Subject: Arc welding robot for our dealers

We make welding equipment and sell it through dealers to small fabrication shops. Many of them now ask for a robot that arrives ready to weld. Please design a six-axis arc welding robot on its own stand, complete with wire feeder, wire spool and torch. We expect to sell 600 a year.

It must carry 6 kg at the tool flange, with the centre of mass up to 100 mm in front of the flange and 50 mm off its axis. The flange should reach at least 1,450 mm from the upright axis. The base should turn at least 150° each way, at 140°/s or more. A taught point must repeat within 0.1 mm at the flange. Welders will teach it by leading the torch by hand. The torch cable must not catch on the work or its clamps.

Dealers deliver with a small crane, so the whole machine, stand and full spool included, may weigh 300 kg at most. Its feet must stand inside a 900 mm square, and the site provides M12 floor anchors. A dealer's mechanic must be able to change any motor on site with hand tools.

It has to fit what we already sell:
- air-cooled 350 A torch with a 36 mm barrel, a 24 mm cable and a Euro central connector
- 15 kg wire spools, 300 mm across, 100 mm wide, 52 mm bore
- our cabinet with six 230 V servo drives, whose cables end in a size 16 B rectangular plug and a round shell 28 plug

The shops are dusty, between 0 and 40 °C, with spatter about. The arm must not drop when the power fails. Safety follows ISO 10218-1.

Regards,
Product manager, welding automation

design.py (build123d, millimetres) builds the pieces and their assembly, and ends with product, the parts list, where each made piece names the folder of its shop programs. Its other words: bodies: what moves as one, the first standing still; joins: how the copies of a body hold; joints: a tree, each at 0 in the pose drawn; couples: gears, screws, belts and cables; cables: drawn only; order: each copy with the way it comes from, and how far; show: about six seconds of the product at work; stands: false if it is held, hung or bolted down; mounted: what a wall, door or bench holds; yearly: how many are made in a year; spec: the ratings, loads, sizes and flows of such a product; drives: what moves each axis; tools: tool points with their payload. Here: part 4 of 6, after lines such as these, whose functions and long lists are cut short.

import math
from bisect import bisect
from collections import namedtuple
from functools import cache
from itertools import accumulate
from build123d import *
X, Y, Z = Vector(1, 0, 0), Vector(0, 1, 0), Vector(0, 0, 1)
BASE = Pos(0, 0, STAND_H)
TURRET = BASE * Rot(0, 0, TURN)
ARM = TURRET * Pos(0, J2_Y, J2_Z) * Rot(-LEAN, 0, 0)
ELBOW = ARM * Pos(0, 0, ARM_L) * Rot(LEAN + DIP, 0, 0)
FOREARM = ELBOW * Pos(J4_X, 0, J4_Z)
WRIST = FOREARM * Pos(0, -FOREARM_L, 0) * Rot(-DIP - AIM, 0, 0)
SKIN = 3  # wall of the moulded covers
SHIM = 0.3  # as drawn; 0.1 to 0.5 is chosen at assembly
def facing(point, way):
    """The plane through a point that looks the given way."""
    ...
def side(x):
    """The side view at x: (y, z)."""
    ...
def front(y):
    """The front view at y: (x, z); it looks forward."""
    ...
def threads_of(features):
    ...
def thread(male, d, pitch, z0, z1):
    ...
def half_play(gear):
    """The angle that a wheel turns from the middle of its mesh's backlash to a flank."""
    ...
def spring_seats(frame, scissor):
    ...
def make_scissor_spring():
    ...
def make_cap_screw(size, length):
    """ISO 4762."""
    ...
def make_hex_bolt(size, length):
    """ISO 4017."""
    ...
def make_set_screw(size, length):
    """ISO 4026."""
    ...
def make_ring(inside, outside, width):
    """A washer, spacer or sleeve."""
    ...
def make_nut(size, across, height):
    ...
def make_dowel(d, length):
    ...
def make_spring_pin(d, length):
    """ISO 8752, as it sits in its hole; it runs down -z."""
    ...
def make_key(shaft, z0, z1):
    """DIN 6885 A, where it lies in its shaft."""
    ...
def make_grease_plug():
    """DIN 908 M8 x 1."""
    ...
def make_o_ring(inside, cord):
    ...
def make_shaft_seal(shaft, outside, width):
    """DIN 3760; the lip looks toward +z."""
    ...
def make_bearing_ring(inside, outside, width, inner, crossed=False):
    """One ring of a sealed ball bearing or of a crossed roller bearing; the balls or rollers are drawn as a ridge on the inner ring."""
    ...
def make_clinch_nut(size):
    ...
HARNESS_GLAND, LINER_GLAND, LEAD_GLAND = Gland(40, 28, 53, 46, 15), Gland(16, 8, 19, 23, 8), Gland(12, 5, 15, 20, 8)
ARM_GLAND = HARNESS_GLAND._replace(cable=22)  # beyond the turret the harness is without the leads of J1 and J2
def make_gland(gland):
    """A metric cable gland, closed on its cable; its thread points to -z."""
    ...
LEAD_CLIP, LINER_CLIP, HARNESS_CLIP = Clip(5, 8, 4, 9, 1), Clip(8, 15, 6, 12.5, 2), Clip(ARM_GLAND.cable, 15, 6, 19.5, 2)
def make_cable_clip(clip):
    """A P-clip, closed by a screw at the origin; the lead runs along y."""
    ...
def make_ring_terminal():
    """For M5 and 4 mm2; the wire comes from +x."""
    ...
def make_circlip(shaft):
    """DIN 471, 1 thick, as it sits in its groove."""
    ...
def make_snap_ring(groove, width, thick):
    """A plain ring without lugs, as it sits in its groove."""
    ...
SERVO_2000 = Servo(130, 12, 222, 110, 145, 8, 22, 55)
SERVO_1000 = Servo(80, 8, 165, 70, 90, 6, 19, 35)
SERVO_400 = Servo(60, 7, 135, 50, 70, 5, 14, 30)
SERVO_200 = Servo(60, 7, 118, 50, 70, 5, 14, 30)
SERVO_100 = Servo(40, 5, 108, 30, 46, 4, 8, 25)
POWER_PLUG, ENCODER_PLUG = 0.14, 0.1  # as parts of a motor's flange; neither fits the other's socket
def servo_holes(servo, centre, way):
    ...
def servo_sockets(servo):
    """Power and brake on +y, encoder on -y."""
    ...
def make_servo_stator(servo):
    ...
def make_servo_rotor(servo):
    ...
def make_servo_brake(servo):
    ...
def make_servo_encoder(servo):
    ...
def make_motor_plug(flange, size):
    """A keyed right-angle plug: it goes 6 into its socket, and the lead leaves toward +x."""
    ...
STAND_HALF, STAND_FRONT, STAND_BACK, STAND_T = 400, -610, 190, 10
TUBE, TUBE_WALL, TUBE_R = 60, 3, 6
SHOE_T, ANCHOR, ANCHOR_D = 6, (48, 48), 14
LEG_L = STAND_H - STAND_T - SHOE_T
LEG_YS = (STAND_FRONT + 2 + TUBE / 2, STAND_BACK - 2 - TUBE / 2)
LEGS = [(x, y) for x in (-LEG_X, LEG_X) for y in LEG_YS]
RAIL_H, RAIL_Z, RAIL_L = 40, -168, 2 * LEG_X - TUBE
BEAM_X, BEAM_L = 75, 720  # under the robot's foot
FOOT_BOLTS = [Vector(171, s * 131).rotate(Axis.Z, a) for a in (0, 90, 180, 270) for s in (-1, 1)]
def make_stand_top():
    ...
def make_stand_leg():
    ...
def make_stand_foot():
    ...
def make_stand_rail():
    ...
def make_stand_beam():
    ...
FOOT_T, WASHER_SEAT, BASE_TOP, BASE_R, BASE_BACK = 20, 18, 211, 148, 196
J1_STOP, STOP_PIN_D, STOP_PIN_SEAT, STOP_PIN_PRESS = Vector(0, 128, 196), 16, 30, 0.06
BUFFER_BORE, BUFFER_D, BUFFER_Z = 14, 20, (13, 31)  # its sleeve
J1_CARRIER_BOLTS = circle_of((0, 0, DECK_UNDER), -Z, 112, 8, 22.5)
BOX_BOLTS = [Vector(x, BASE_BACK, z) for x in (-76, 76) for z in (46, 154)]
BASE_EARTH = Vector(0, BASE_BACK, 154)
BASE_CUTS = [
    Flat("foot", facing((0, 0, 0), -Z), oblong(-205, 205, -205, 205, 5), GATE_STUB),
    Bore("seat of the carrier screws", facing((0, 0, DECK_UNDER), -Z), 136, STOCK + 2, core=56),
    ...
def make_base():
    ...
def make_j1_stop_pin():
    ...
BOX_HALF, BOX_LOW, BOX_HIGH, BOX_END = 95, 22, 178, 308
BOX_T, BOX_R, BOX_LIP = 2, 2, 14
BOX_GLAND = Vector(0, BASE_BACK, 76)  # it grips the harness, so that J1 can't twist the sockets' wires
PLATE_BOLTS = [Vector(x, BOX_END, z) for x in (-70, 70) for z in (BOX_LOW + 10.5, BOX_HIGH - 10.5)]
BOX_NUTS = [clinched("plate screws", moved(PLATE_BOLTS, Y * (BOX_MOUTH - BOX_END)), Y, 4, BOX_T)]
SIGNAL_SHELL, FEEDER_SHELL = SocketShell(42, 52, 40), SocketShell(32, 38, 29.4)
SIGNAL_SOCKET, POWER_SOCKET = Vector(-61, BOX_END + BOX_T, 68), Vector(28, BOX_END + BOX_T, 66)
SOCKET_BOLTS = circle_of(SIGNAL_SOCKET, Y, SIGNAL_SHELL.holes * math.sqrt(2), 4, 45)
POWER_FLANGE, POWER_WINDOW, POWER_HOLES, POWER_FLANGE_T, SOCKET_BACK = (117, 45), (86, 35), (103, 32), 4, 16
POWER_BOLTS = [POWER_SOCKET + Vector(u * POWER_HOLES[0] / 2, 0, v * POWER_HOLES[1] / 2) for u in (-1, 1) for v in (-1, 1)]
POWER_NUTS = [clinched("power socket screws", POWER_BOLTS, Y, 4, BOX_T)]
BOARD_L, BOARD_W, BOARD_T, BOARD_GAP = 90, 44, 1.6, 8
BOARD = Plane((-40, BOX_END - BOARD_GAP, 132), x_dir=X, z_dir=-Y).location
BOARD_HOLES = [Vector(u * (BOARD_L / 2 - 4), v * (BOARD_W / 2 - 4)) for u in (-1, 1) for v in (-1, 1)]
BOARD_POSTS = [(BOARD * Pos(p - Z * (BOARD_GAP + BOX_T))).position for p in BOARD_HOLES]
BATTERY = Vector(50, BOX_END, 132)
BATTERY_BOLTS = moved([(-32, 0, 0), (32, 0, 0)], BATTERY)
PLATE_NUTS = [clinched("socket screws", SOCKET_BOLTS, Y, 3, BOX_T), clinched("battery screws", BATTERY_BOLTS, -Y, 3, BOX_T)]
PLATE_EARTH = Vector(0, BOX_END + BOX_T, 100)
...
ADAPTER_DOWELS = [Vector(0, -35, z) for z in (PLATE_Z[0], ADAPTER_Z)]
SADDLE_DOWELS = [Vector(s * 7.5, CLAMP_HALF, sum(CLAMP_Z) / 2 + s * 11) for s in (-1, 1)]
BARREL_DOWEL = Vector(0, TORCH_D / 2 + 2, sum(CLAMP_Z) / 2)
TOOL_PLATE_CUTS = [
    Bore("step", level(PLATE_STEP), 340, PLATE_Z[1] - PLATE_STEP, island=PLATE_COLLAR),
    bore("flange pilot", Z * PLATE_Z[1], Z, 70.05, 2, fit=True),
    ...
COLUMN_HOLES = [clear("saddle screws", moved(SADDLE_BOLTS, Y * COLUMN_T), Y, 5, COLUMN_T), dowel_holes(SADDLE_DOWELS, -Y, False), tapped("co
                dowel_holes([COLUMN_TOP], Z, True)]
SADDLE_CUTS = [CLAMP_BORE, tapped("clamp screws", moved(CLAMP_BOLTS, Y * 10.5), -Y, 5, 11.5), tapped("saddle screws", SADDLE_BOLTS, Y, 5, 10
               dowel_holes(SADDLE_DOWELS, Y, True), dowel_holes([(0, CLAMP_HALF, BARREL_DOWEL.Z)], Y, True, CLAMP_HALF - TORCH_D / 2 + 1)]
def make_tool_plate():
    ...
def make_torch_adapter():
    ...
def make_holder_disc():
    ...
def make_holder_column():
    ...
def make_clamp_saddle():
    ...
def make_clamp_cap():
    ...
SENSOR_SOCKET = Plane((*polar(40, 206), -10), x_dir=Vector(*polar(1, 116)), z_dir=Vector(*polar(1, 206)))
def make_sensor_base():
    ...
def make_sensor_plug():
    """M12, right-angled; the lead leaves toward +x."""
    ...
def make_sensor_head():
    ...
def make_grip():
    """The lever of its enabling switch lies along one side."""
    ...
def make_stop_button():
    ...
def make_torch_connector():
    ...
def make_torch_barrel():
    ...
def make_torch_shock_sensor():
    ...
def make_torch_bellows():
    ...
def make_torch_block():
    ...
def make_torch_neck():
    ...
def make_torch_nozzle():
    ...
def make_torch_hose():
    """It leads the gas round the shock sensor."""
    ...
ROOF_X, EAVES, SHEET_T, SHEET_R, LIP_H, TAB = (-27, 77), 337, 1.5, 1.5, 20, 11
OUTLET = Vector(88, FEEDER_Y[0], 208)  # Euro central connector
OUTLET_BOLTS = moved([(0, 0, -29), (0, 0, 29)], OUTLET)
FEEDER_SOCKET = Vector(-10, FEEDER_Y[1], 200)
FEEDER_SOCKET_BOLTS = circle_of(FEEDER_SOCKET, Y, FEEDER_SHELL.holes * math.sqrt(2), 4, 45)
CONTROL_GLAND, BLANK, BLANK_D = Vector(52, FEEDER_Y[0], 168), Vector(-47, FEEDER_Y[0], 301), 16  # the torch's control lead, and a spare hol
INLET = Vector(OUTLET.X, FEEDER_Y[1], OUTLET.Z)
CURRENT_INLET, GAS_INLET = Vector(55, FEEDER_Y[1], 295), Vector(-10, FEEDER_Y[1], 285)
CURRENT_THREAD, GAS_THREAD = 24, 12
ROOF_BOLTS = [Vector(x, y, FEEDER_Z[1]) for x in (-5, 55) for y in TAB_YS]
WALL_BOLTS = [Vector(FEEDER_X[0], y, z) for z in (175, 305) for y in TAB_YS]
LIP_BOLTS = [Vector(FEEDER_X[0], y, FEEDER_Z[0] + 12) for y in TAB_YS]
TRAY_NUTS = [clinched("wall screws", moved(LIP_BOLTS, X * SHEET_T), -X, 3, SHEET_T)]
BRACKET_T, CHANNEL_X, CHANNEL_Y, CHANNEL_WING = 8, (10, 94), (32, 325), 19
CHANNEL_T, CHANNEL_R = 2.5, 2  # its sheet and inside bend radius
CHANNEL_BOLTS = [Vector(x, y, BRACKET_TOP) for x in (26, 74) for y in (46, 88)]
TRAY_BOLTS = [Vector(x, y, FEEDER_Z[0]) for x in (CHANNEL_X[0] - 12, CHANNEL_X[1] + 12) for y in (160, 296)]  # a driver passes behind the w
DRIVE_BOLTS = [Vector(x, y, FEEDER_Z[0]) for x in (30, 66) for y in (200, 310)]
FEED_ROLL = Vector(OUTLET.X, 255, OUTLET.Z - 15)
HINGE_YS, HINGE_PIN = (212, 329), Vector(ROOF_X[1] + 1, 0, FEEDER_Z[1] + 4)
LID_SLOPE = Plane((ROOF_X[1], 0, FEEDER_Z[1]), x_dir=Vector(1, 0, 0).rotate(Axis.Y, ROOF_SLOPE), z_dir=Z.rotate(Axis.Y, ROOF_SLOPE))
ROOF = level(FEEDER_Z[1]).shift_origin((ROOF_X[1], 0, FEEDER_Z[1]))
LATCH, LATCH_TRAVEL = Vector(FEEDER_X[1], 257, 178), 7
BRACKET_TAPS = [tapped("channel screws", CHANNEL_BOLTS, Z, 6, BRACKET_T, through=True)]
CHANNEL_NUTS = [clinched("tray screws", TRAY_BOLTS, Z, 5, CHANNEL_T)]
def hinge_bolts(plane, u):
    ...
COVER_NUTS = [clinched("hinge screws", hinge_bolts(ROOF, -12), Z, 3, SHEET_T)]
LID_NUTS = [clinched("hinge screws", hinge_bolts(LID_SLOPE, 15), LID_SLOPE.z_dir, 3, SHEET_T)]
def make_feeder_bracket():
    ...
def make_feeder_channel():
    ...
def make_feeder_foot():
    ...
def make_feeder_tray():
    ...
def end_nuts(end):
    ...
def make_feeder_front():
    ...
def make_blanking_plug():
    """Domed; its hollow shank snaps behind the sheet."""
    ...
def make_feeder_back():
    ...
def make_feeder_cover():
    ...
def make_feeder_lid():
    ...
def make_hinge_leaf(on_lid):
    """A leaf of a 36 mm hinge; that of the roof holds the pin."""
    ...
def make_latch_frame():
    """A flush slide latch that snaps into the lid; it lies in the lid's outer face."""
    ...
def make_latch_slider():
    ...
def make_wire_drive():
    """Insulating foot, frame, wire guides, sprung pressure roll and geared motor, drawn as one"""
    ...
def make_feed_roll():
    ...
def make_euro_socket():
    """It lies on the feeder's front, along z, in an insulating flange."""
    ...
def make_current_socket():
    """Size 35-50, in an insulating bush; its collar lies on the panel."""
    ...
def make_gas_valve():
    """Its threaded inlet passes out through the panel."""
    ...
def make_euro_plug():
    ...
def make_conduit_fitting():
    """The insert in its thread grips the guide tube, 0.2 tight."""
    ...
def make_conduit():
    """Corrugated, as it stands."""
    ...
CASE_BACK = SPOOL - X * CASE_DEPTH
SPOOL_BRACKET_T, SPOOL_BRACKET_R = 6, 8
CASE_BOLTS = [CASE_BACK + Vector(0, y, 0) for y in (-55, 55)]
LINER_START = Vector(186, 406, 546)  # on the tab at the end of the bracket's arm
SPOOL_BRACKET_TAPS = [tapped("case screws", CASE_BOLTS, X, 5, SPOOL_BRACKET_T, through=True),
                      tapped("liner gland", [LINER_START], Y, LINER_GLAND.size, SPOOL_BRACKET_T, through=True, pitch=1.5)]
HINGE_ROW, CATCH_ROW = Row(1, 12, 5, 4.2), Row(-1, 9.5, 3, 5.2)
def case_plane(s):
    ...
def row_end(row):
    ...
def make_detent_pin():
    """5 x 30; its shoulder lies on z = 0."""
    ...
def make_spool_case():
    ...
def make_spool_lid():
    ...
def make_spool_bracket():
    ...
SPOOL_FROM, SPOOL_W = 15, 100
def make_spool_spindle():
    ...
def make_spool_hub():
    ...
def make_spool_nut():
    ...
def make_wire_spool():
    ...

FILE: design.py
# ---------------------------------------------------------------- where the units sit
J1_MOTOR = TURRET * facing(J1_MOTOR_AT, -Z).location * Rot(0, 0, 90)
J2_MOTOR = TURRET * facing(J2_MOTOR_AT, -X).location
J3_MOTOR = ELBOW * facing(J3_MOTOR_AT, -X).location
J4_AXIS = FOREARM * front(0).location
GEARBOX = FOREARM * facing(J4_DRIVE, -Y).location
J4_MOTOR = GEARBOX * Pos(0, 0, -GEARBOX_L)
J4_PINION_AT, RING_GEAR_AT = GEARBOX * Rot(0, 0, -half_play(J4_PINION)), WRIST * Rot(0, 0, -half_play(J6_WHEEL))  # each main wheel lies against one flank of its pinion
SCISSOR_SPRINGS = spring_seats(J4_AXIS, J4_SCISSOR) + spring_seats(RING_GEAR_AT, J6_SCISSOR)
J5_MOTOR, J6_MOTOR = (FOREARM * plate_seat(belt).location for belt in (J5_BELT, J6_BELT))
J5_AXIS, J6_AXIS = (FOREARM * facing(J5, X * s).location for s in (-1, 1))
CUP = WRIST * ACROSS.location
J6_INPUT = WRIST * side(0).location * Rot(0, 0, 180 / BEVEL_SMALL)
UPRIGHT_AXIS = WRIST * Pos(UPRIGHT_X, 0, 0)
J2_CAP_AT, J3_CAP_AT = TURRET * facing(J2 + X * DRUM_END, X).location, ELBOW * facing(X * HUB_END, X).location
GLAND_PLATE_AT = TURRET * facing(TURRET_GLAND, -X).location
HOLDER, CASE = TURRET * facing(CASE_BACK, X).location, TURRET * case_plane(1).location
CATCH = CASE * facing((row_end(CATCH_ROW).X, -row_end(CATCH_ROW).Y), -Y).location * Rot(0, 0, 90)  # it goes in from above
EURO = ELBOW * facing(OUTLET, -Y).location
CURRENT_AT, GAS_AT = (ELBOW * facing(p, Y).location for p in (CURRENT_INLET, GAS_INLET))
TERMINALS = [BASE * facing(BASE_EARTH + Y * BOX_T, Y).location, BASE * facing(PLATE_EARTH - Y * BOX_T, -Y).location, ARM * facing(ARM_EARTH - X * 0.6, -X).location * Rot(0, 0, -120)]
HOLDER_DOWELS = [WRIST * facing(p, way).location * Pos(0, 0, -DOWEL_L / 2) for points, way in ((ADAPTER_DOWELS[:1], Z), (ADAPTER_DOWELS[1:], -Z), ([COLUMN_TOP], Z), ([*SADDLE_DOWELS, BARREL_DOWEL], Y))
                 for p in points]
SENSOR_PLUG = WRIST * Pos(HANDLE) * SENSOR_SOCKET.location
LEAD_GLANDS = [ELBOW * facing(p, way).location for p, way in ((SENSOR_GLAND, Y), (CONTROL_GLAND, -Y))]
HARNESS_CLIPS = [ARM * facing(p, -X).location * Rot(0, 0, turn) for p, turn in zip(ARM_CLIPS, ARM_CLIP_TURNS)]
LINER_BOSSES = [Vector(x - 5, y, z) for x, y, z in ARM_BOSSES if y > 0]
LINER_CLIPS = [ARM * facing(p, -X).location for p in LINER_BOSSES]
PULLEY_AT, MOTOR_HUB = Pos(0, 0, BELT_PLANE - PRONG_FLOOR), 15
J5_NOSE, J6_NOSE = BELT_PLANE - CAP_BEARING - 5, BELT_PLANE - SLEEVE_BEARINGS[1] - 5
SERVOS = {"J1": (SERVO_2000, J1_MOTOR), "J2": (SERVO_2000, J2_MOTOR), "J3": (SERVO_1000, J3_MOTOR), "J4": (SERVO_400, J4_MOTOR), "J5": (SERVO_200, J5_MOTOR), "J6": (SERVO_100, J6_MOTOR)}
LEAD_TURNS = {"J1": 0, "J2": 0, "J3": 180, "J4": 180, "J5": 180, "J6": 0}  # the way the leads leave the plugs


def plug_seats(axis):
    servo, motor = SERVOS[axis]
    return [motor * Pos(p) * Rot(0, 0, LEAD_TURNS[axis]) for p in servo_sockets(servo)]


def stop_seats(frame, stop, centre):
    return [frame * facing(Vector(centre) + radial(angle) * stop.radius, radial(angle)).location for angle in stop.angles]


def sleeve_seats():
    return [seat * Pos(x, 0, SLEEVE_L / 2) * Rot(0, 0, 90) for seat in stop_seats(TURRET, J2_STOP, J2) for x in J2_STOP.holes]


def plug_ports(frame, plugs):
    return [frame * facing(point, way).location for point, way, _ in plugs]


def belt_place(belt):
    return FOREARM * motor_seat(belt).location * PULLEY_AT


# ---------------------------------------------------------------- screws
# The cap screws are class 12.9. Screws, set screws and the J4 lock nut go in with thread lock; those through plastics have a nylon patch instead
Fastening = namedtuple("Fastening", "size length seats standard")


def cap(size, length, frame, points, way, grip=0.0, standard="ISO4762"):
    """Screws whose heads bear at that height over the points."""
    return Fastening(size, length, [frame * facing(Vector(p) + Vector(way) * grip, way).location for p in points], standard)


def grub(size, length, frame, tip, way):
    return cap(size, length, frame, [tip], way, length, "ISO4026")


def motor_screws(axis, length):
    servo, motor = SERVOS[axis]
    return cap(servo.screw, length, motor, servo_holes(servo, (0, 0, 0), Z), -Z, servo.thick)


def stop_screws(frame, stop, centre, length):
    return Fastening(stop.screw, length, [seat * Pos(x, 0, stop.thick) for seat in stop_seats(frame, stop, centre) for x in stop.holes], "ISO4762")


SCREWS = {
    "Foot bolt": cap(12, 50, BASE, FOOT_BOLTS, Z, WASHER_SEAT + 2.5, "ISO4017"),
    "Box screw": cap(5, 10, BASE, BOX_BOLTS, Y, BOX_T),
    "Earth screw": cap(5, 12, BASE, [BASE_EARTH], Y, BOX_T + 1.6),
    "Plate screw": cap(4, 10, BASE, PLATE_BOLTS, Y, BOX_T),
    "Socket screw": cap(3, 8, BASE, SOCKET_BOLTS, Y, 3),
    "Power socket screw": cap(4, 10, BASE, POWER_BOLTS, Y, POWER_FLANGE_T),
    "Board screw": cap(3, 6, BASE * BOARD, BOARD_HOLES, Z, BOARD_T),
    "Battery screw": cap(3, 6, BASE, BATTERY_BOLTS, -Y, 2),
    "J1 carrier screw": cap(10, 35, BASE, J1_CARRIER_BOLTS, -Z),
    "J1 case screw": cap(8, 35, TURRET, J1_CASE_BOLTS, -Z, J1_FLANGE_T),
    "J1 gear screw": cap(5, 20, TURRET, J1_GEAR_BOLTS, Z, 12),
    "J1 set screw": grub(6, 6, J1_MOTOR, (-11, 0, 18), -X),
    "J1 motor screw": motor_screws("J1", 25),
    "J2 motor screw": motor_screws("J2", 25),
    "J2 flange screw": cap(8, 40, TURRET, flange_bolts(J2_UNIT, J2), -X, J2_UNIT.thick),
    "J2 stop screw": stop_screws(TURRET, J2_STOP, J2, 30),
    "J2 cap screw": cap(4, 10, TURRET, J2_CAP_BOLTS, X, SKIN),
    "Hood screw": cap(4, 10, TURRET, HOOD_BOLTS, HOOD_SEAT.z_dir, SKIN),
    "Gland plate screw": cap(4, 14, TURRET, GLAND_PLATE_BOLTS, -X, 8),
    "J2 arm bolt": cap(14, 45, ARM, J2_BOLTS, -X, J2_WASHER[2]),
    "J3 arm bolt": cap(10, 30, ARM, J3_BOLTS, -X, J3_WASHER[2]),
    "Arm earth screw": cap(5, 12, ARM, [ARM_EARTH], -X, 1.6),
    "Dress pack screw": cap(5, 10, ARM, ARM_SPARE_BOLTS, -X),  # they close spare holes
    "Harness clip screw": cap(6, 12, ARM, ARM_CLIPS, -X, HARNESS_CLIP.wall),
    "Liner clip screw": cap(6, 12, ARM, LINER_BOSSES, -X, LINER_CLIP.wall),
    "J3 motor screw": motor_screws("J3", 20),
    "J3 flange screw": cap(5, 30, ELBOW, flange_bolts(J3_UNIT, (0, 0, 0)), -X, J3_UNIT.thick),
    "J3 stop screw": stop_screws(ELBOW, J3_STOP, (0, 0, 0), 20),
    "J3 cap screw": cap(4, 10, ELBOW, J3_CAP_BOLTS, X, SKIN),
    "J4 motor screw": motor_screws("J4", 16),
    "J4 set screw": grub(5, 5, GEARBOX, (-SERVO_400.shaft / 2, 0, SUN_SCREW_Z), -X),
    "Gearbox screw": cap(5, 16, ELBOW, GEARBOX_BOLTS, Y, 8),
    "J4 ring screw": cap(5, 25, ELBOW, J4_RING_BOLTS, -Y, RING_T - 6),
    "Side cover screw": cap(4, 10, ELBOW, SIDE_BOLTS, -X, SKIN),
    "Rear cover screw": cap(4, 10, ELBOW, REAR_BOLTS, Y, SKIN),
    "Elbow clip screw": cap(4, 8, ELBOW, [ELBOW_CLIP], Z, 1),
    "Fork screw": cap(6, 25, FOREARM, FORK_BOLTS, -Y),
    "J5 motor screw": motor_screws("J5", 12),
    "J6 motor screw": motor_screws("J6", 10),
    "J5 plate screw": cap(4, 12, J5_MOTOR, plate_bolts(J5_BELT), Z, MOTOR_PLATE_T),
    "J6 plate screw": cap(4, 12, J6_MOTOR, plate_bolts(J6_BELT), Z, MOTOR_PLATE_T),
    "J5 pulley set screw": grub(4, 5, J5_MOTOR * PULLEY_AT, (-SERVO_200.shaft / 2, 0, 4 - MOTOR_HUB), -X),
    "J6 pulley set screw": grub(4, 5, J6_MOTOR * PULLEY_AT, (-SERVO_100.shaft / 2, 0, 4 - MOTOR_HUB), -X),
    "Carrier screw": cap(4, 16, FOREARM, CARRIER_BOLTS, -X, 8),
    "Spline screw": cap(3, 16, J5_AXIS, SPLINE_BOLTS, Z, SPLINE_T + 4),
    "Cup screw": cap(CUP_SCREW, 20, CUP, CUP_BOLTS, Z, PLUG_BEARING + 5 - CUP_FACE),
    "Wave set screw": grub(3, 5, J5_AXIS, (-4.5, 0, WAVE_TOP - 2.35), -X),
    "J5 end screw with thread lock": cap(4, 10, J5_AXIS, [Z * BELT_PLANE], Z, 2.8),
    "J6 end screw with thread lock": cap(4, 10, J6_INPUT, [Z * BELT_PLANE], Z, 2.8),
    "Sleeve screw": cap(4, 14, FOREARM, SLEEVE_BOLTS, X, 6),
    "Left cover screw": cap(4, 10, FOREARM, [(PRONG_RIM, y, z) for y, z in COVER_BOLTS], X, COVER_FLANGE),
    "Right cover screw": cap(4, 10, FOREARM, [(-PRONG_RIM, y, z) for y, z in COVER_BOLTS], -X, COVER_FLANGE),
    "Lid screw": cap(3, 10, WRIST, LID_BOLTS, Z, LID_T),
    "Retainer screw with thread lock": cap(5, 12, WRIST, [(x, y, WRIST_UNDER) for x, y in EARS], -Z, RETAINER_T - 5),
    "Wrist clip screw": cap(4, 8, WRIST, [WRIST_CLIP], -Y, 1),
    "Ring gear screw": cap(3, 10, WRIST, RING_GEAR_BOLTS, Z, 4.5),
    "Tool screw": cap(4, 16, WRIST, TOOL_BOLTS, -Z, 8.5),
    "Holder screw": cap(5, 40, WRIST, HOLDER_BOLTS, -Z),
    "Column screw": cap(5, 16, WRIST, COLUMN_BOLTS, Z, 6),
    "Saddle screw": cap(5, 20, WRIST, SADDLE_BOLTS, Y, COLUMN_T),
    "Clamp screw": cap(5, 20, WRIST, CLAMP_BOLTS, -Y),
    "Sensor screw": cap(4, 12, WRIST, SENSOR_BOLTS, Z, 6),
    "Feeder bracket screw": cap(8, 20, ELBOW, FEEDER_PAD_BOLTS, Z, BRACKET_T),
    "Channel screw": cap(6, 10, ELBOW, CHANNEL_BOLTS, Z, CHANNEL_T),
    "Tray screw": cap(5, 8, ELBOW, TRAY_BOLTS, Z, SHEET_T),
    "Drive screw": cap(5, 10, ELBOW, DRIVE_BOLTS, -Z),
    "Outlet screw": cap(3, 8, ELBOW, OUTLET_BOLTS, -Y, 4),
    "Feeder socket screw": cap(3, 8, ELBOW, FEEDER_SOCKET_BOLTS, Y, 3),
    "Roof screw": cap(3, 6, ELBOW, ROOF_BOLTS, Z),
    "Wall screw": cap(3, 6, ELBOW, WALL_BOLTS + LIP_BOLTS, -X),
    "Roof hinge screw": cap(3, 5, ELBOW, hinge_bolts(ROOF, -12), Z, 2),
    "Lid hinge screw": cap(3, 5, ELBOW, hinge_bolts(LID_SLOPE, 15), LID_SLOPE.z_dir, 2),
    "Spool bracket screw": cap(8, 16, TURRET, SPOOL_PAD_BOLTS, X, SPOOL_BRACKET_T),
    "Case screw": cap(5, 10, TURRET, CASE_BOLTS, X, SKIN),
    "Spindle screw": cap(12, 20, TURRET, [CASE_BACK], -X, SPOOL_BRACKET_T),
    "Case pin": cap(4, 70, CASE, [row_end(HINGE_ROW)], Y),
}


def screws(name):
    row = SCREWS[name]
    return [(seat, {"ISO4762": make_cap_screw, "ISO4026": make_set_screw, "ISO4017": make_hex_bolt}[row.standard](row.size, row.length)) for seat in row.seats]


# Sheets too thin for a thread of their own
CLINCHED = {"Connector box": (BASE, 4, BOX_NUTS), "Connector plate": (BASE, 3, PLATE_NUTS), "Feeder channel": (ELBOW, 5, CHANNEL_NUTS), "Feeder front": (ELBOW, 3, end_nuts(0)),
            "Feeder back": (ELBOW, 3, end_nuts(1)), "Feeder cover": (ELBOW, 3, COVER_NUTS), "Feeder lid": (ELBOW, 3, LID_NUTS), "Feeder tray": (ELBOW, 3, TRAY_NUTS),
            "Power socket": (BASE, 4, POWER_NUTS)}


def nut_seats(sheet):
    frame, _, rows = CLINCHED[sheet]
    return [frame * facing(p - row.way * row.depth, -row.way).location for row in rows for p in row.points]


def pin_seat(frame, d, length, at):
    return frame * facing((length / 2, 0, at), X).location * Rot(0, 0, 90)  # the slot lies in the line of the load


CROSSED_J4, CROSSED_J6, THIN_J5, THIN_J6, BALL_6800, BALL_686 = (70, 100, 13), (60, 90, 13), (60, 78, 10), (30, 42, 7), (10, 19, 5), (6, 13, 5)

if __name__ == "__main__":
    leg_tube, shoe, rail, beam, box_side, gland = make_stand_leg(), make_stand_foot(), make_stand_rail(), make_stand_beam(), make_box_side(), make_gland(HARNESS_GLAND)
    j2_block, j3_block, grease_plug, clip = make_j2_stop_block(), make_j3_stop_block(), make_grease_plug(), make_cable_clip(LEAD_CLIP)
    inner_6800, outer_6800, inner_686, outer_686 = (make_bearing_ring(*size, inner) for size in (BALL_6800, BALL_686) for inner in (True, False))
    washer_m12, washer_m4, plug_ring = make_ring(13, 24, 2.5), make_ring(4.3, 12, 0.8), make_ring(8.2, 12, 1)
    gland_nut, liner_gland, spring = make_nut(GLAND_SIZE, 50, 9.5), make_gland(LINER_GLAND), make_scissor_spring()
    assembly = Compound(children=[
        BASE * make_stand_top(),  # Stand top-1
        *[Pos(x, y, SHOE_T + LEG_L / 2) * leg_tube for x, y in LEGS],  # Stand leg
        *[Pos(x, y, 0) * Rot(0, 0, turn) * shoe for (x, y), turn in zip(LEGS, (0, 270, 90, 180))],  # Stand foot
        *[BASE * Pos(0, y, RAIL_Z) * Rot(0, 90, 0) * rail for y in LEG_YS],  # Stand rail
        *[BASE * Pos(x, (STAND_FRONT + STAND_BACK) / 2, -STAND_T - TUBE / 2) * Rot(90, 0, 0) * beam for x in (-BEAM_X, BEAM_X)],  # Stand beam
        BASE * make_base(),  # Base-1
        *[BASE * Pos(p + Z * z) * washer_m12 for z in (WASHER_SEAT, -STAND_T - 2.5) for p in FOOT_BOLTS],  # Foot washer
        *[BASE * facing(p - Z * (STAND_T + 2.5), -Z).location * make_nut(12, 18, 10.8) for p in FOOT_BOLTS],  # Foot nut
        BASE * Pos(J1_STOP) * make_j1_stop_pin(),  # J1 stop pin-1
        BASE * Pos(J1_STOP + Z * BUFFER_Z[0]) * make_ring(BUFFER_BORE, BUFFER_D, BUFFER_Z[1] - BUFFER_Z[0]),  # J1 buffer-1
        *[BASE * Pos(x, 0, 0) * box_side for x in (-BOX_HALF, BOX_HALF - BOX_T)],  # Box side
        BASE * make_sealing_tape(),  # Sealing tape-1
        BASE * make_connector_box(),  # Connector box-1
        BASE * make_connector_plate(),  # Connector plate-1
        *[at * make_clinch_nut(4) for at in nut_seats("Connector box")],  # Connector box nut
        *[at * make_clinch_nut(3) for at in nut_seats("Connector plate")],  # Connector plate nut
        BASE * facing(BOX_GLAND, -Y).location * gland,  # Base gland-1
        BASE * facing(BOX_GLAND + Y * BOX_T, Y).location * gland_nut,  # Base gland nut-1
        BASE * facing(PLATE_EARTH, -Y).location * make_dowel(5, 12),  # Earth stud-1
        *[at * make_ring_terminal() for at in TERMINALS],  # Earth terminal
        *[at * make_ring(5.3, 10, 0.6) for at in (TERMINALS[0] * Pos(0, 0, 1), TERMINALS[2] * Pos(0, 0, -0.6))],  # Earth washer
        TERMINALS[1] * Pos(0, 0, 1) * make_nut(5, 8, 5),  # Earth nut-1
        BASE * facing(SIGNAL_SOCKET, Y).location * make_panel_socket(SIGNAL_SHELL),  # Base socket-1
        BASE * facing(POWER_SOCKET, Y).location * make_power_socket(),  # Power socket-1
        *[at * make_clinch_nut(4) for at in nut_seats("Power socket")],  # Power socket nut
        *[BASE * facing(p, -Y).location * make_ring(3, 4.2, BOARD_GAP + BOX_T) for p in BOARD_POSTS],  # Standoff
        BASE * BOARD * make_battery_board(),  # Battery board-1
        BASE * facing(BATTERY, -Y).location * make_battery_pack(),  # Battery pack-1
        BASE * make_j1_reducer_carrier(),  # J1 reducer carrier-1

        TURRET * make_turret(),  # Turret-1
        TURRET * make_j1_reducer_case(),  # J1 reducer case-1
        TURRET * make_j1_reducer_input(),  # J1 reducer input-1
        TURRET * Pos(0, 0, 223.4) * make_o_ring(J1_CASE_D - 3.6, 2),  # J1 O-ring-1
        TURRET * make_j1_centre_gear(),  # J1 centre gear-1
        TURRET * Pos(0, 0, J1_GEAR_HIGH - 8) * make_shaft_seal(TUBE_D, 62, 8),  # J1 seal-1
        TURRET * make_cable_tube(),  # Cable tube-1
        J1_MOTOR * make_j1_pinion(),  # J1 pinion-1
        *[motor * make_servo_stator(SERVO_2000) for motor in (J1_MOTOR, J2_MOTOR)],  # 2 kW stator
        *[motor * make_servo_rotor(SERVO_2000) for motor in (J1_MOTOR, J2_MOTOR)],  # 2 kW rotor
        *[motor * make_servo_brake(SERVO_2000) for motor in (J1_MOTOR, J2_MOTOR)],  # 2 kW brake
        *[motor * make_servo_encoder(SERVO_2000) for motor in (J1_MOTOR, J2_MOTOR)],  # 2 kW encoder
        plug_seats("J1")[0] * make_motor_plug(SERVO_2000.flange, POWER_PLUG),  # J1 plug-1
        plug_seats("J1")[1] * make_motor_plug(SERVO_2000.flange, ENCODER_PLUG),  # J1 encoder plug-1
        plug_seats("J2")[0] * make_motor_plug(SERVO_2000.flange, POWER_PLUG),  # J2 plug-1
        plug_seats("J2")[1] * make_motor_plug(SERVO_2000.flange, ENCODER_PLUG),  # J2 encoder plug-1
        TURRET * Pos(J2) * make_cycloid_case(J2_UNIT),  # J2 reducer case-1
        TURRET * facing(J2 + X * (J2_UNIT.seam + 6.4), X).location * make_o_ring(J2_UNIT.pilot - 3.6, 2),  # J2 O-ring-1
        J2_MOTOR * make_cycloid_input(J2_UNIT, SERVO_2000, J2_MOTOR_AT.X),  # J2 reducer input-1
        *[at * j2_block for at in stop_seats(TURRET, J2_STOP, J2)],  # J2 stop block
        *[at * make_spring_pin(SLEEVE_D, SLEEVE_L) for at in sleeve_seats()],  # J2 stop sleeve
        *[at * plug_ring for at in plug_ports(TURRET, TURRET_PLUGS)],  # Turret plug washer
        *[at * Pos(0, 0, 1) * grease_plug for at in plug_ports(TURRET, TURRET_PLUGS)],  # Turret grease plug
        GLAND_PLATE_AT * make_gland_plate(),  # Gland plate-1
        GLAND_PLATE_AT * Pos(0, 0, 8) * make_gland(ARM_GLAND),  # Turret gland-1
        TURRET * make_motor_hood(),  # Motor hood-1
        J2_CAP_AT * make_j2_motor_cap(),  # J2 motor cap-1
        TURRET * make_spool_bracket(),  # Spool bracket-1
        TURRET * case_plane(-1).location * make_spool_case(),  # Spool case-1
        CASE * make_spool_lid(),  # Spool lid-1
        SCREWS["Case pin"].seats[0] * Pos(0, 0, -2 * row_end(HINGE_ROW).Y - 5.3) * make_nut(4, 7, 5),  # Case nut-1
        CATCH * make_detent_pin(),  # Detent pin-1
        TURRET * facing(LINER_START, Y).location * liner_gland,  # Spool gland-1
        HOLDER * make_spool_spindle(),  # Spool spindle-1
        HOLDER * make_spool_hub(),  # Spool hub-1
        HOLDER * Pos(0, 0, SPOOL_FROM) * make_wire_spool(),  # Wire spool-1
        HOLDER * Pos(0, 0, SPOOL_FROM + SPOOL_W) * make_spool_nut(),  # Spool nut-1

        ARM * make_lower_arm(),  # Lower arm-1
        ARM * make_cycloid_output(J2_UNIT),  # J2 reducer output-1
        ARM * Pos(J3) * make_cycloid_output(J3_UNIT),  # J3 reducer output-1
        *[ARM * facing(p, -X).location * make_ring(*J2_WASHER) for p in J2_BOLTS],  # J2 arm washer
        *[ARM * facing(p, -X).location * make_ring(*J3_WASHER) for p in J3_BOLTS],  # J3 arm washer
        ARM * facing(output_dowel(J2_UNIT, (0, 0, 0)) - X * J2_UNIT.dowel, X).location * make_dowel(J2_UNIT.dowel, 2 * J2_UNIT.dowel),  # J2 dowel-1
        ARM * facing(output_dowel(J3_UNIT, J3) - X * J3_UNIT.dowel, X).location * make_dowel(J3_UNIT.dowel, 2 * J3_UNIT.dowel),  # J3 dowel-1
        *[at * make_cable_clip(HARNESS_CLIP) for at in HARNESS_CLIPS],  # Harness clip
        *[at * make_cable_clip(LINER_CLIP) for at in LINER_CLIPS],  # Liner clip

        ELBOW * make_elbow_housing(),  # Elbow housing-1
        ELBOW * make_cycloid_case(J3_UNIT),  # J3 reducer case-1
        ELBOW * side(J3_UNIT.seam + 6.4).location * make_o_ring(J3_UNIT.pilot - 3.6, 2),  # J3 O-ring-1
        J3_MOTOR * make_cycloid_input(J3_UNIT, SERVO_1000, J3_MOTOR_AT.X),  # J3 reducer input-1
        J3_MOTOR * make_servo_stator(SERVO_1000),  # 1 kW stator-1
        J3_MOTOR * make_servo_rotor(SERVO_1000),  # 1 kW rotor-1
        J3_MOTOR * make_servo_brake(SERVO_1000),  # 1 kW brake-1
        J3_MOTOR * make_servo_encoder(SERVO_1000),  # 1 kW encoder-1
        plug_seats("J3")[0] * make_motor_plug(SERVO_1000.flange, POWER_PLUG),  # J3 plug-1
        plug_seats("J3")[1] * make_motor_plug(SERVO_1000.flange, ENCODER_PLUG),  # J3 encoder plug-1
        *[at * j3_block for at in stop_seats(ELBOW, J3_STOP, (0, 0, 0))],  # J3 stop block
        *[at * plug_ring for at in plug_ports(ELBOW, ELBOW_PLUGS)],  # Elbow plug washer
        *[at * Pos(0, 0, 1) * grease_plug for at in plug_ports(ELBOW, ELBOW_PLUGS)],  # Elbow grease plug
        J3_CAP_AT * make_j3_motor_cap(),  # J3 motor cap-1
        J4_MOTOR * make_servo_stator(SERVO_400),  # 400 W stator-1
        J4_MOTOR * make_servo_rotor(SERVO_400),  # 400 W rotor-1
        J4_MOTOR * make_servo_brake(SERVO_400),  # 400 W brake-1
        J4_MOTOR * make_servo_encoder(SERVO_400),  # 400 W encoder-1
        plug_seats("J4")[0] * make_motor_plug(SERVO_400.flange, POWER_PLUG),  # J4 plug-1
        plug_seats("J4")[1] * make_motor_plug(SERVO_400.flange, ENCODER_PLUG),  # J4 encoder plug-1

        GEARBOX * make_gearbox_case(),  # Gearbox case-1
        GEARBOX * make_gearbox_input(),  # Gearbox input-1
        J4_PINION_AT * make_gearbox_output(),  # Gearbox output-1
        J4_PINION_AT * make_j4_pinion(),  # J4 pinion-1
        J4_AXIS * make_j4_ring(),  # J4 ring-1
        J4_AXIS * Pos(0, 0, (RING_GROOVE + 255) / 2) * make_o_ring(100, 2),  # J4 O-ring-1
        J4_AXIS * facing(Z * 273, -Z).location * make_shaft_seal(85, 100, 9),  # J4 front seal-1
        J4_AXIS * Pos(0, 0, -BULKHEAD[1]) * make_shaft_seal(50, 72, 8),  # J4 rear seal-1
        J4_AXIS * Pos(0, 0, J4_BEARING[0]) * make_bearing_ring(*CROSSED_J4, False, True),  # J4 bearing outer-1
        ELBOW * make_elbow_side_cover(),  # Elbow side cover-1
        ELBOW * facing(ELBOW_GLAND, -X).location * make_gland(ARM_GLAND),  # Elbow gland-1
        *[ELBOW * facing(p + way * SKIN, way).location * gland_nut for p, way in ((ELBOW_GLAND, X), (CONDUIT_END, -Y))],  # Gland nut
        ELBOW * make_elbow_rear_cover(),  # Elbow rear cover-1
        ELBOW * facing(CONDUIT_END, Y).location * make_conduit_fitting(),  # Conduit fitting-1
        J4_AXIS * make_j4_guide_tube(),  # J4 guide tube-1
        *[at * make_gland(LEAD_GLAND) for at in LEAD_GLANDS],  # Lead gland
        *[at * Pos(0, 0, -wall - 4) * make_nut(LEAD_GLAND.size, 17, 4) for at, wall in zip(LEAD_GLANDS, (SKIN, SHEET_T))],  # Lead gland nut
        ELBOW * Pos(ELBOW_CLIP) * Rot(0, 0, 90) * clip,  # Elbow clip-1
        ELBOW * make_feeder_bracket(),  # Feeder bracket-1
        ELBOW * make_feeder_channel(),  # Feeder channel-1
        ELBOW * make_feeder_tray(),  # Feeder tray-1
        ELBOW * make_feeder_foot(),  # Feeder foot-1
        ELBOW * make_feeder_front(),  # Feeder front-1
        ELBOW * make_feeder_back(),  # Feeder back-1
        ELBOW * make_feeder_cover(),  # Feeder cover-1
        ELBOW * make_feeder_lid(),  # Feeder lid-1
        *[at * make_clinch_nut(5) for at in nut_seats("Feeder channel")],  # Feeder channel nut
        *[at * make_clinch_nut(3) for at in nut_seats("Feeder front")],  # Feeder front nut
        *[at * make_clinch_nut(3) for at in nut_seats("Feeder back")],  # Feeder back nut
        *[at * make_clinch_nut(3) for at in nut_seats("Feeder cover")],  # Feeder cover nut
        *[at * make_clinch_nut(3) for at in nut_seats("Feeder lid")],  # Feeder lid nut
        *[at * make_clinch_nut(3) for at in nut_seats("Feeder tray")],  # Feeder tray nut
        ELBOW * facing(BLANK, -Y).location * make_blanking_plug(),  # Blanking plug-1
        *[ELBOW * Pos(0, y, 0) * make_hinge_leaf(False) for y in HINGE_YS],  # Roof hinge leaf
        *[ELBOW * Pos(0, y, 0) * make_hinge_leaf(True) for y in HINGE_YS],  # Lid hinge leaf
        ELBOW * Pos(LATCH) * make_latch_frame(),  # Latch frame-1
        ELBOW * Pos(LATCH) * make_latch_slider(),  # Latch slider-1
        ELBOW * make_wire_drive(),  # Wire drive-1
        ELBOW * facing(FEED_ROLL, X).location * make_feed_roll(),  # Feed roll-1
        ELBOW * facing(FEEDER_SOCKET, Y).location * make_panel_socket(FEEDER_SHELL),  # Feeder socket-1
        ELBOW * facing(INLET, Y).location * liner_gland,  # Feeder gland-1
        ELBOW * facing(INLET - Y * SHEET_T, -Y).location * make_nut(LINER_GLAND.size, 22, 5),  # Feeder gland nut-1
        CURRENT_AT * make_current_socket(),  # Current socket-1
        CURRENT_AT * Pos(0, 0, -SHEET_T - 8) * make_nut(CURRENT_THREAD, 32, 8),  # Current socket nut-1
        GAS_AT * make_gas_valve(),  # Gas valve-1
        GAS_AT * make_nut(GAS_THREAD, 18, 6),  # Gas valve nut-1
        EURO * make_euro_socket(),  # Euro socket-1
        EURO * make_euro_plug(),  # Euro plug-1
        ELBOW * make_conduit(),  # Conduit-1

        J4_AXIS * make_j4_shaft(),  # J4 shaft-1
        J4_AXIS * Pos(0, 0, J4_BEARING[0]) * make_bearing_ring(*CROSSED_J4, True, True),  # J4 bearing inner-1
        J4_AXIS * make_key(60, *J4_KEY),  # J4 key-1
        J4_AXIS * make_j4_wheel(),  # J4 wheel-1
        J4_AXIS * Rot(0, 0, 2 * half_play(J4_WHEEL)) * make_j4_scissor_wheel(),  # J4 scissor wheel-1
        *[at * spring for at in SCISSOR_SPRINGS],  # Scissor spring
        J4_AXIS * facing(Z * J4_HUB, -Z).location * make_j4_lock_nut(),  # J4 lock nut-1
        J4_AXIS * make_j4_liner(),  # J4 liner-1
        J4_AXIS * Pos(J4_PIN - Z * 8) * make_dowel(5, 16),  # Fork dowel-1
        FOREARM * make_forearm(),  # Forearm-1
        FOREARM * Pos(GROMMET) * make_grommet(),  # Fork grommet-1
        FOREARM * make_left_belt_cover(),  # Left belt cover-1
        FOREARM * make_right_belt_cover(),  # Right belt cover-1
        J5_MOTOR * make_j5_motor_plate(),  # J5 motor plate-1
        J5_MOTOR * make_servo_stator(SERVO_200),  # 200 W stator-1
        J5_MOTOR * make_servo_rotor(SERVO_200),  # 200 W rotor-1
        J5_MOTOR * make_servo_brake(SERVO_200),  # 200 W brake-1
        J5_MOTOR * make_servo_encoder(SERVO_200),  # 200 W encoder-1
        plug_seats("J5")[0] * make_motor_plug(SERVO_200.flange, POWER_PLUG),  # J5 plug-1
        plug_seats("J5")[1] * make_motor_plug(SERVO_200.flange, ENCODER_PLUG),  # J5 encoder plug-1
        J5_MOTOR * PULLEY_AT * make_pulley(J5_BELT.small, SERVO_200.shaft, MOTOR_HUB),  # J5 motor pulley-1
        belt_place(J5_BELT) * timing_belt(J5_BELT),  # J5 belt-1
        J6_MOTOR * make_j6_motor_plate(),  # J6 motor plate-1
        J6_MOTOR * make_servo_stator(SERVO_100),  # 100 W stator-1
        J6_MOTOR * make_servo_rotor(SERVO_100),  # 100 W rotor-1
        J6_MOTOR * make_servo_brake(SERVO_100),  # 100 W brake-1
        J6_MOTOR * make_servo_encoder(SERVO_100),  # 100 W encoder-1
        plug_seats("J6")[0] * make_motor_plug(SERVO_100.flange, POWER_PLUG),  # J6 plug-1
        plug_seats("J6")[1] * make_motor_plug(SERVO_100.flange, ENCODER_PLUG),  # J6 encoder plug-1
        J6_MOTOR * PULLEY_AT * make_pulley(J6_BELT.small, SERVO_100.shaft, MOTOR_HUB),  # J6 motor pulley-1
        belt_place(J6_BELT) * timing_belt(J6_BELT),  # J6 belt-1
        J5_AXIS * make_j5_carrier(),  # J5 carrier-1
        J5_AXIS * Pos(0, 0, J5_BEARING) * make_bearing_ring(*THIN_J5, True),  # J5 bearing inner-1
        J5_AXIS * make_circular_spline(),  # Circular spline-1
        J5_AXIS * make_j5_cap(),  # J5 cap-1
        J5_AXIS * Pos(0, 0, CAP_BEARING + 5) * make_ring(13.2, 18.8, SHIM),  # Cap shim-1
        J5_AXIS * Pos(0, 0, CAP_BEARING) * outer_6800,  # Cap bearing outer-1
        J5_AXIS * Pos(0, 0, CAP_BEARING) * inner_6800,  # Cap bearing inner-1
        J5_AXIS * make_j5_shaft(),  # J5 shaft-1
        J5_AXIS * make_wave_generator(),  # Wave generator-1
        J5_AXIS * make_key(9, *WAVE_KEY),  # Wave key-1
        J5_AXIS * Pos(0, 0, SPLINE_SEAT - 1) * make_circlip(9),  # Wave circlip-1
        *[axis * make_key(10, *PULLEY_KEY) for axis in (J5_AXIS, J6_INPUT)],  # Pulley key
        *[axis * Pos(0, 0, BELT_PLANE + 2) * washer_m4 for axis in (J5_AXIS, J6_INPUT)],  # Pulley washer
        J5_AXIS * Pos(0, 0, BELT_PLANE) * make_pulley(J5_BELT.large, 10, J5_NOSE),  # J5 pulley-1
        J5_AXIS * Pos(0, 0, PLUG_BEARING) * inner_686,  # Plug bearing inner-1
        J6_AXIS * make_j6_sleeve(),  # J6 sleeve-1
        J6_AXIS * Pos(0, 0, CHEEK_BEARING) * make_bearing_ring(*THIN_J6, True),  # Cheek bearing inner-1
        *[J6_AXIS * Pos(0, 0, z) * outer_6800 for z in SLEEVE_BEARINGS],  # Sleeve bearing outer
        *[J6_AXIS * Pos(0, 0, z) * inner_6800 for z in SLEEVE_BEARINGS],  # Sleeve bearing inner
        J6_INPUT * make_j6_shaft(),  # J6 shaft-1
        J6_INPUT * Pos(0, 0, BELT_PLANE) * make_pulley(J6_BELT.large, 10, J6_NOSE),  # J6 pulley-1
        J6_INPUT * Pos(0, 0, UPRIGHT_X) * bevel_gear(BEVEL_SMALL, BEVEL_LARGE, SMALL_HUB),  # Bevel pinion-1
        pin_seat(J6_INPUT, *PINION_PIN) * make_spring_pin(*PINION_PIN[:2]),  # Bevel pinion pin-1

        WRIST * make_wrist_body(),  # Wrist body-1
        CUP * Pos(0, 0, J5_BEARING) * make_bearing_ring(*THIN_J5, False),  # J5 bearing outer-1
        CUP * make_flexspline(),  # Flexspline-1
        CUP * make_j5_plug(),  # J5 plug ring-1
        CUP * Pos(0, 0, PLUG_BEARING) * outer_686,  # Plug bearing outer-1
        J6_AXIS * Pos(0, 0, CHEEK_BEARING) * make_bearing_ring(*THIN_J6, False),  # Cheek bearing outer-1
        J6_AXIS * Pos(0, 0, CHEEK_BEARING - SHIM) * make_ring(36, 41.8, SHIM),  # Cheek shim-1
        UPRIGHT_AXIS * make_j6_pinion_shaft(),  # J6 pinion shaft-1
        UPRIGHT_AXIS * bevel_gear(BEVEL_LARGE, BEVEL_SMALL, LARGE_HUB),  # Bevel wheel-1
        pin_seat(UPRIGHT_AXIS, *WHEEL_PIN) * make_spring_pin(*WHEEL_PIN[:2]),  # Bevel wheel pin-1
        UPRIGHT_AXIS * Pos(0, 0, UPRIGHT_BEARINGS[0] - SHIM) * make_ring(15, 18.8, SHIM),  # Lower shim-1
        UPRIGHT_AXIS * Pos(0, 0, UPRIGHT_BEARINGS[0]) * outer_6800,  # Lower bearing outer-1
        UPRIGHT_AXIS * Pos(0, 0, UPRIGHT_BEARINGS[0]) * inner_6800,  # Lower bearing inner-1
        UPRIGHT_AXIS * Pos(0, 0, UPRIGHT_BEARINGS[0] + 5) * make_circlip(10),  # Circlip-1
        UPRIGHT_AXIS * Pos(0, 0, UPRIGHT_BEARINGS[1]) * outer_686,  # Lid bearing outer-1
        UPRIGHT_AXIS * Pos(0, 0, UPRIGHT_BEARINGS[1]) * inner_686,  # Lid bearing inner-1
        UPRIGHT_AXIS * Pos(0, 0, UPRIGHT_BEARINGS[1] + 5) * make_ring(10, 12.8, SHIM),  # Lid shim-1
        WRIST * make_cheek_lid(),  # Cheek lid-1
        *[at * plug_ring for at in plug_ports(WRIST, WRIST_PLUGS)],  # Wrist plug washer
        *[at * Pos(0, 0, 1) * grease_plug for at in plug_ports(WRIST, WRIST_PLUGS)],  # Wrist grease plug
        WRIST * facing(WRIST_CLIP, -Y).location * Rot(0, 0, 180) * clip,  # Wrist clip-1
        WRIST * facing(Z * -79, -Z).location * make_shaft_seal(45, 55, 7),  # J6 inner seal-1
        WRIST * Pos(0, 0, J6_BEARING) * make_bearing_ring(*CROSSED_J6, False, True),  # J6 bearing outer-1
        WRIST * make_bearing_retainer(),  # Bearing retainer-1
        WRIST * Pos(0, 0, (WRIST_UNDER + RETAINER_GROOVE) / 2) * make_o_ring(90, 1.5),  # J6 O-ring-1
        WRIST * Pos(0, 0, RETAINER_END + 1) * make_shaft_seal(70, 80, 7),  # J6 outer seal-1

        WRIST * make_tool_flange(),  # Tool flange-1
        WRIST * Pos(0, 0, J6_BEARING) * make_bearing_ring(*CROSSED_J6, True, True),  # J6 bearing inner-1
        RING_GEAR_AT * make_j6_ring_gear(),  # J6 ring gear-1
        RING_GEAR_AT * Rot(0, 0, 2 * half_play(J6_WHEEL)) * make_j6_scissor_wheel(),  # J6 scissor wheel-1
        WRIST * Pos(0, 0, SNAP_RING_Z) * make_snap_ring(*SNAP_RING),  # J6 snap ring-1
        WRIST * make_j6_liner(),  # J6 liner-1
        WRIST * Pos(TOOL_PIN - Z * 4) * make_dowel(4, 10),  # Tool dowel-1
        WRIST * make_tool_plate(),  # Tool plate-1
        WRIST * Pos(HANDLE) * make_sensor_base(),  # Force sensor base-1
        WRIST * Pos(HANDLE) * make_sensor_head(),  # Force sensor head-1
        WRIST * Pos(HANDLE) * make_grip(),  # Grip-1
        WRIST * Pos(HANDLE) * make_stop_button(),  # Stop button-1
        SENSOR_PLUG * make_sensor_plug(),  # Sensor plug-1
        *[at * make_dowel(DOWEL_D, DOWEL_L) for at in HOLDER_DOWELS],  # Holder dowel
        WRIST * make_torch_adapter(),  # Torch adapter-1
        WRIST * make_holder_disc(),  # Holder disc-1
        WRIST * make_holder_column(),  # Holder column-1
        WRIST * make_clamp_saddle(),  # Clamp saddle-1
        WRIST * make_clamp_cap(),  # Clamp cap-1
        WRIST * make_torch_connector(),  # Torch connector-1
        WRIST * make_torch_barrel(),  # Torch barrel-1
        WRIST * make_torch_shock_sensor(),  # Torch shock sensor-1
        WRIST * make_torch_bellows(),  # Torch bellows-1
        WRIST * make_torch_block(),  # Torch block-1
        WRIST * make_torch_neck(),  # Torch neck-1
        WRIST * make_torch_nozzle(),  # Torch nozzle-1
        WRIST * make_torch_hose(),  # Torch hose-1

        *[at * screw for at, screw in screws("Foot bolt")],  # Foot bolt
        *[at * screw for at, screw in screws("Box screw")],  # Box screw
        *[at * screw for at, screw in screws("Earth screw")],  # Earth screw
        *[at * screw for at, screw in screws("Plate screw")],  # Plate screw
        *[at * screw for at, screw in screws("Socket screw")],  # Socket screw
        *[at * screw for at, screw in screws("Power socket screw")],  # Power socket screw
        *[at * screw for at, screw in screws("Board screw")],  # Board screw
        *[at * screw for at, screw in screws("Battery screw")],  # Battery screw
        *[at * screw for at, screw in screws("J1 carrier screw")],  # J1 carrier screw
        *[at * screw for at, screw in screws("J1 case screw")],  # J1 case screw
        *[at * screw for at, screw in screws("J1 gear screw")],  # J1 gear screw
        *[at * screw for at, screw in screws("J1 set screw")],  # J1 set screw
        *[at * screw for at, screw in screws("J1 motor screw")],  # J1 motor screw
        *[at * screw for at, screw in screws("J2 motor screw")],  # J2 motor screw
        *[at * screw for at, screw in screws("J2 flange screw")],  # J2 flange screw
        *[at * screw for at, screw in screws("J2 stop screw")],  # J2 stop screw
        *[at * screw for at, screw in screws("J2 cap screw")],  # J2 cap screw
        *[at * screw for at, screw in screws("Hood screw")],  # Hood screw
        *[at * screw for at, screw in screws("Gland plate screw")],  # Gland plate screw
        *[at * screw for at, screw in screws("J2 arm bolt")],  # J2 arm bolt
        *[at * screw for at, screw in screws("J3 arm bolt")],  # J3 arm bolt
        *[at * screw for at, screw in screws("Arm earth screw")],  # Arm earth screw
        *[at * screw for at, screw in screws("Dress pack screw")],  # Dress pack screw
        *[at * screw for at, screw in screws("Harness clip screw")],  # Harness clip screw
        *[at * screw for at, screw in screws("Liner clip screw")],  # Liner clip screw
        *[at * screw for at, screw in screws("J3 motor screw")],  # J3 motor screw
        *[at * screw for at, screw in screws("J3 flange screw")],  # J3 flange screw
        *[at * screw for at, screw in screws("J3 stop screw")],  # J3 stop screw
        *[at * screw for at, screw in screws("J3 cap screw")],  # J3 cap screw
        *[at * screw for at, screw in screws("J4 motor screw")],  # J4 motor screw
        *[at * screw for at, screw in screws("J4 set screw")],  # J4 set screw
        *[at * screw for at, screw in screws("Gearbox screw")],  # Gearbox screw
        *[at * screw for at, screw in screws("J4 ring screw")],  # J4 ring screw
        *[at * screw for at, screw in screws("Side cover screw")],  # Side cover screw
        *[at * screw for at, screw in screws("Rear cover screw")],  # Rear cover screw
        *[at * screw for at, screw in screws("Elbow clip screw")],  # Elbow clip screw
        *[at * screw for at, screw in screws("Fork screw")],  # Fork screw
        *[at * screw for at, screw in screws("J5 motor screw")],  # J5 motor screw
        *[at * screw for at, screw in screws("J6 motor screw")],  # J6 motor screw
        *[at * screw for at, screw in screws("J5 plate screw")],  # J5 plate screw
        *[at * screw for at, screw in screws("J6 plate screw")],  # J6 plate screw
        *[at * screw for at, screw in screws("J5 pulley set screw")],  # J5 pulley set screw
        *[at * screw for at, screw in screws("J6 pulley set screw")],  # J6 pulley set screw
        *[at * screw for at, screw in screws("Carrier screw")],  # Carrier screw
        *[at * screw for at, screw in screws("Spline screw")],  # Spline screw
        *[at * screw for at, screw in screws("Cup screw")],  # Cup screw
        *[at * screw for at, screw in screws("Wave set screw")],  # Wave set screw
        *[at * screw for at, screw in screws("J5 end screw with thread lock")],  # J5 end screw with thread lock
        *[at * screw for at, screw in screws("J6 end screw with thread lock")],  # J6 end screw with thread lock
        *[at * screw for at, screw in screws("Sleeve screw")],  # Sleeve screw
        *[at * screw for at, screw in screws("Left cover screw")],  # Left cover screw
        *[at * screw for at, screw in screws("Right cover screw")],  # Right cover screw
        *[at * screw for at, screw in screws("Lid screw")],  # Lid screw
        *[at * screw for at, screw in screws("Retainer screw with thread lock")],  # Retainer screw with thread lock
        *[at * screw for at, screw in screws("Wrist clip screw")],  # Wrist clip screw
        *[at * screw for at, screw in screws("Ring gear screw")],  # Ring gear screw
        *[at * screw for at, screw in screws("Tool screw")],  # Tool screw
        *[at * screw for at, screw in screws("Holder screw")],  # Holder screw
        *[at * screw for at, screw in screws("Column screw")],  # Column screw
        *[at * screw for at, screw in screws("Saddle screw")],  # Saddle screw
        *[at * screw for at, screw in screws("Clamp screw")],  # Clamp screw
        *[at * screw for at, screw in screws("Sensor screw")],  # Sensor screw
        *[at * screw for at, screw in screws("Feeder bracket screw")],  # Feeder bracket screw
        *[at * screw for at, screw in screws("Channel screw")],  # Channel screw
        *[at * screw for at, screw in screws("Tray screw")],  # Tray screw
        *[at * screw for at, screw in screws("Drive screw")],  # Drive screw
        *[at * screw for at, screw in screws("Outlet screw")],  # Outlet screw
        *[at * screw for at, screw in screws("Feeder socket screw")],  # Feeder socket screw
        *[at * screw for at, screw in screws("Roof screw")],  # Roof screw
        *[at * screw for at, screw in screws("Wall screw")],  # Wall screw
        *[at * screw for at, screw in screws("Roof hinge screw")],  # Roof hinge screw
        *[at * screw for at, screw in screws("Lid hinge screw")],  # Lid hinge screw
        *[at * screw for at, screw in screws("Spool bracket screw")],  # Spool bracket screw
        *[at * screw for at, screw in screws("Case screw")],  # Case screw
        *[at * screw for at, screw in screws("Spindle screw")],  # Spindle screw
        *[at * screw for at, screw in screws("Case pin")],  # Case pin
    ])

# ---------------------------------------------------------------- product
CRIMSON, BLACK, MOULDED = "#d81b55 paint", "#1b1b1d paint", "#1c1c1f plastic"
COVER_ABS = "ABS V-0"  # flame-retardant to UL 94, as spatter lands on the covers
IRON, ALLOY, STEEL, SHEET, BAR, GEAR_STEEL, TOUGH = ("ductile iron", "aluminium A356", "mild steel S235", "steel DC01", "aluminium 6061-T6", "case-hardening steel 16MnCr5", "alloy steel 42CrMo4")
MADE = {
    "Stand top": (STEEL, BLACK), "Stand leg": (STEEL, BLACK), "Stand rail": (STEEL, BLACK), "Stand beam": (STEEL, BLACK),
    "Base": (IRON, BLACK, BASE_CUTS), "Connector box": (SHEET, BLACK), "Connector plate": (SHEET, BLACK), "Battery board": ("FR4", "green"),
    "Box side": (SHEET, BLACK), "J1 stop pin": (TOUGH, "steel"), "J4 scissor wheel": (GEAR_STEEL, "steel"), "J6 scissor wheel": (GEAR_STEEL, "steel"), "Scissor spring": ("spring steel", "steel"),
    "Turret": (IRON, CRIMSON, TURRET_CUTS), "J1 centre gear": (GEAR_STEEL, "steel"), "J1 pinion": (GEAR_STEEL, "steel", J1_PINION_HOLES), "Cable tube": (TOUGH, "steel"),
    "J2 stop block": ("steel C45", "blackened steel"), "Gland plate": (BAR, "aluminium"), "Motor hood": (COVER_ABS, MOULDED), "J2 motor cap": (COVER_ABS, MOULDED),
    "Spool bracket": (STEEL, BLACK, SPOOL_BRACKET_TAPS), "Spool case": (COVER_ABS, MOULDED), "Spool lid": (COVER_ABS, MOULDED),
    "Lower arm": (ALLOY, CRIMSON, ARM_CUTS),
    "Elbow housing": (ALLOY, CRIMSON, ELBOW_CUTS), "J3 stop block": (STEEL, "blackened steel"), "J3 motor cap": (COVER_ABS, MOULDED), "J4 pinion": (GEAR_STEEL, "steel"),
    "J4 ring": (BAR, BLACK), "Elbow side cover": (COVER_ABS, MOULDED), "Elbow rear cover": (COVER_ABS, MOULDED),
    "Feeder bracket": (STEEL, BLACK, BRACKET_TAPS), "Feeder channel": (STEEL, BLACK), "Feeder tray": (SHEET, BLACK), "Feeder front": (SHEET, BLACK),
    "Feeder back": (SHEET, BLACK), "Feeder cover": (SHEET, BLACK), "Feeder lid": (SHEET, BLACK),
    "J4 shaft": (TOUGH, "steel", J4_SHAFT_CUTS), "J4 wheel": (GEAR_STEEL, "steel"), "J4 liner": ("acetal (POM)", "white plastic"), "Forearm": (ALLOY, CRIMSON, FORK_CUTS),
    "Left belt cover": (COVER_ABS, MOULDED), "Right belt cover": (COVER_ABS, MOULDED),
    "J5 motor plate": (STEEL, "zinc steel", motor_plate_taps(J5_BELT)), "J6 motor plate": (STEEL, "zinc steel", motor_plate_taps(J6_BELT)),
    "J5 carrier": (TOUGH, "steel", J5_CARRIER_HOLES), "J5 cap": (BAR, "aluminium"), "J5 shaft": (TOUGH, "steel", J5_SHAFT_CUTS), "J5 plug ring": (TOUGH, "steel"),
    "J6 sleeve": (TOUGH, "steel"), "J6 shaft": (TOUGH, "steel", J6_SHAFT_CUTS), "J6 pinion shaft": (GEAR_STEEL, "steel"), "J6 ring gear": (GEAR_STEEL, "steel"),
    "Wrist body": (ALLOY, CRIMSON, WRIST_CUTS), "Cheek lid": (BAR, BLACK), "Bearing retainer": (BAR, BLACK),
    "Tool flange": (TOUGH, "steel", TOOL_FLANGE_HOLES), "Tool plate": (BAR, "#9a968e paint", TOOL_PLATE_CUTS), "Torch adapter": (BAR, "aluminium"), "Holder disc": (BAR, "#9a968e paint"),
    "Holder column": (BAR, "#9a968e paint", COLUMN_HOLES), "Clamp saddle": (BAR, "aluminium", SADDLE_CUTS), "Clamp cap": (BAR, "aluminium"),
    "J6 liner": ("acetal (POM)", "black plastic"), "Feeder foot": (SHEET, BLACK), "Stand foot": (STEEL, BLACK), "J4 guide tube": ("acetal (POM)", "white plastic"),
}
pieces = {name: {"folder": name.lower().replace(" ", "_"), "material": material, "finish": finish, **({"threads": threads_of(cuts[0])} if cuts else {})}
          for name, (material, finish, *cuts) in MADE.items()}
pieces["Gland plate"]["threads"] = [thread(False, GLAND_SIZE, 1.5, 0, 8)]
pieces["J4 shaft"]["threads"].append(thread(True, 55, 2, 208, 217))
pieces |= {name: {"bought": f"{row.standard} M{row.size}x{row.length}", "finish": "zinc steel"} for name, row in SCREWS.items()}
pieces |= {f"{sheet} nut": {"bought": f"CLINCH M{size}"} for sheet, (_, size, _) in CLINCHED.items()}


def buy(what, material, finish, parts, **more):
    """The parts of one bought unit: their grams, or their grams and what else is to be said."""
    for name, data in parts.items():
        grams, extra = data if isinstance(data, tuple) else (data, {})
        pieces[name] = {"bought": what, "material": material, "finish": finish, "grams": grams, **more, **extra}


def tapped_as(features):
    return {"threads": threads_of(features)}


for names, standard in ((["Foot washer"], "ISO7089 M12"), (["Foot nut"], "ISO4032 M12"), (["Earth stud"], "STUD M5x12"), (["Fork dowel"], "ISO2338 5x16"),
                        (["Tool dowel", "Holder dowel"], "ISO2338 4x10"), (["J2 dowel"], "ISO2338 10x20"), (["J3 dowel"], "ISO2338 8x16"), (["Standoff"], "STANDOFF M3x10"),
                        ([f"{place} bearing {ring}" for place in ("Cap", "Sleeve", "Lower") for ring in ("inner", "outer")], "BEARING 6800"),
                        ([f"{place} bearing {ring}" for place in ("Plug", "Lid") for ring in ("inner", "outer")], "BEARING 686")):
    pieces |= {name: {"bought": standard} for name in names}
buy("polyurethane buffer sleeve 14 x 20 x 18, 90 Shore A", "TPU", "black rubber", {"J1 buffer": 3.5})
buy("slotted spring pin ISO 8752 14 x 14, heavy duty, 145 kN, as a shear sleeve for M8", "spring steel", "oiled spring steel", {"J2 stop sleeve": 10})
buy("hardened washer ISO 7089 M14, 300 HV", "steel", "zinc steel", {"J2 arm washer": 8.6})
buy("hardened small washer ISO 7092 M10, 300 HV", "steel", "zinc steel", {"J3 arm washer": 2.1})
buy("self-adhesive EPDM foam sealing tape 8 x 3", "foam", "black rubber", {"Sealing tape": 3})
buy("slotted spring pin ISO 8752 2 x 10, heavy duty, 2.82 kN", "spring steel", "oiled spring steel", {"Bevel pinion pin": 0.146}, flexible=True)
buy("slotted spring pin ISO 8752 3 x 16, heavy duty, 6.32 kN", "spring steel", "oiled spring steel", {"Bevel wheel pin": 0.528}, flexible=True)
MOTORS = {"2 kW": (6.4, 8600), "1 kW": (3.2, 3700), "400 W": (1.27, 1700), "200 W": (0.64, 1300), "100 W": (0.32, 700)}  # N m and grams
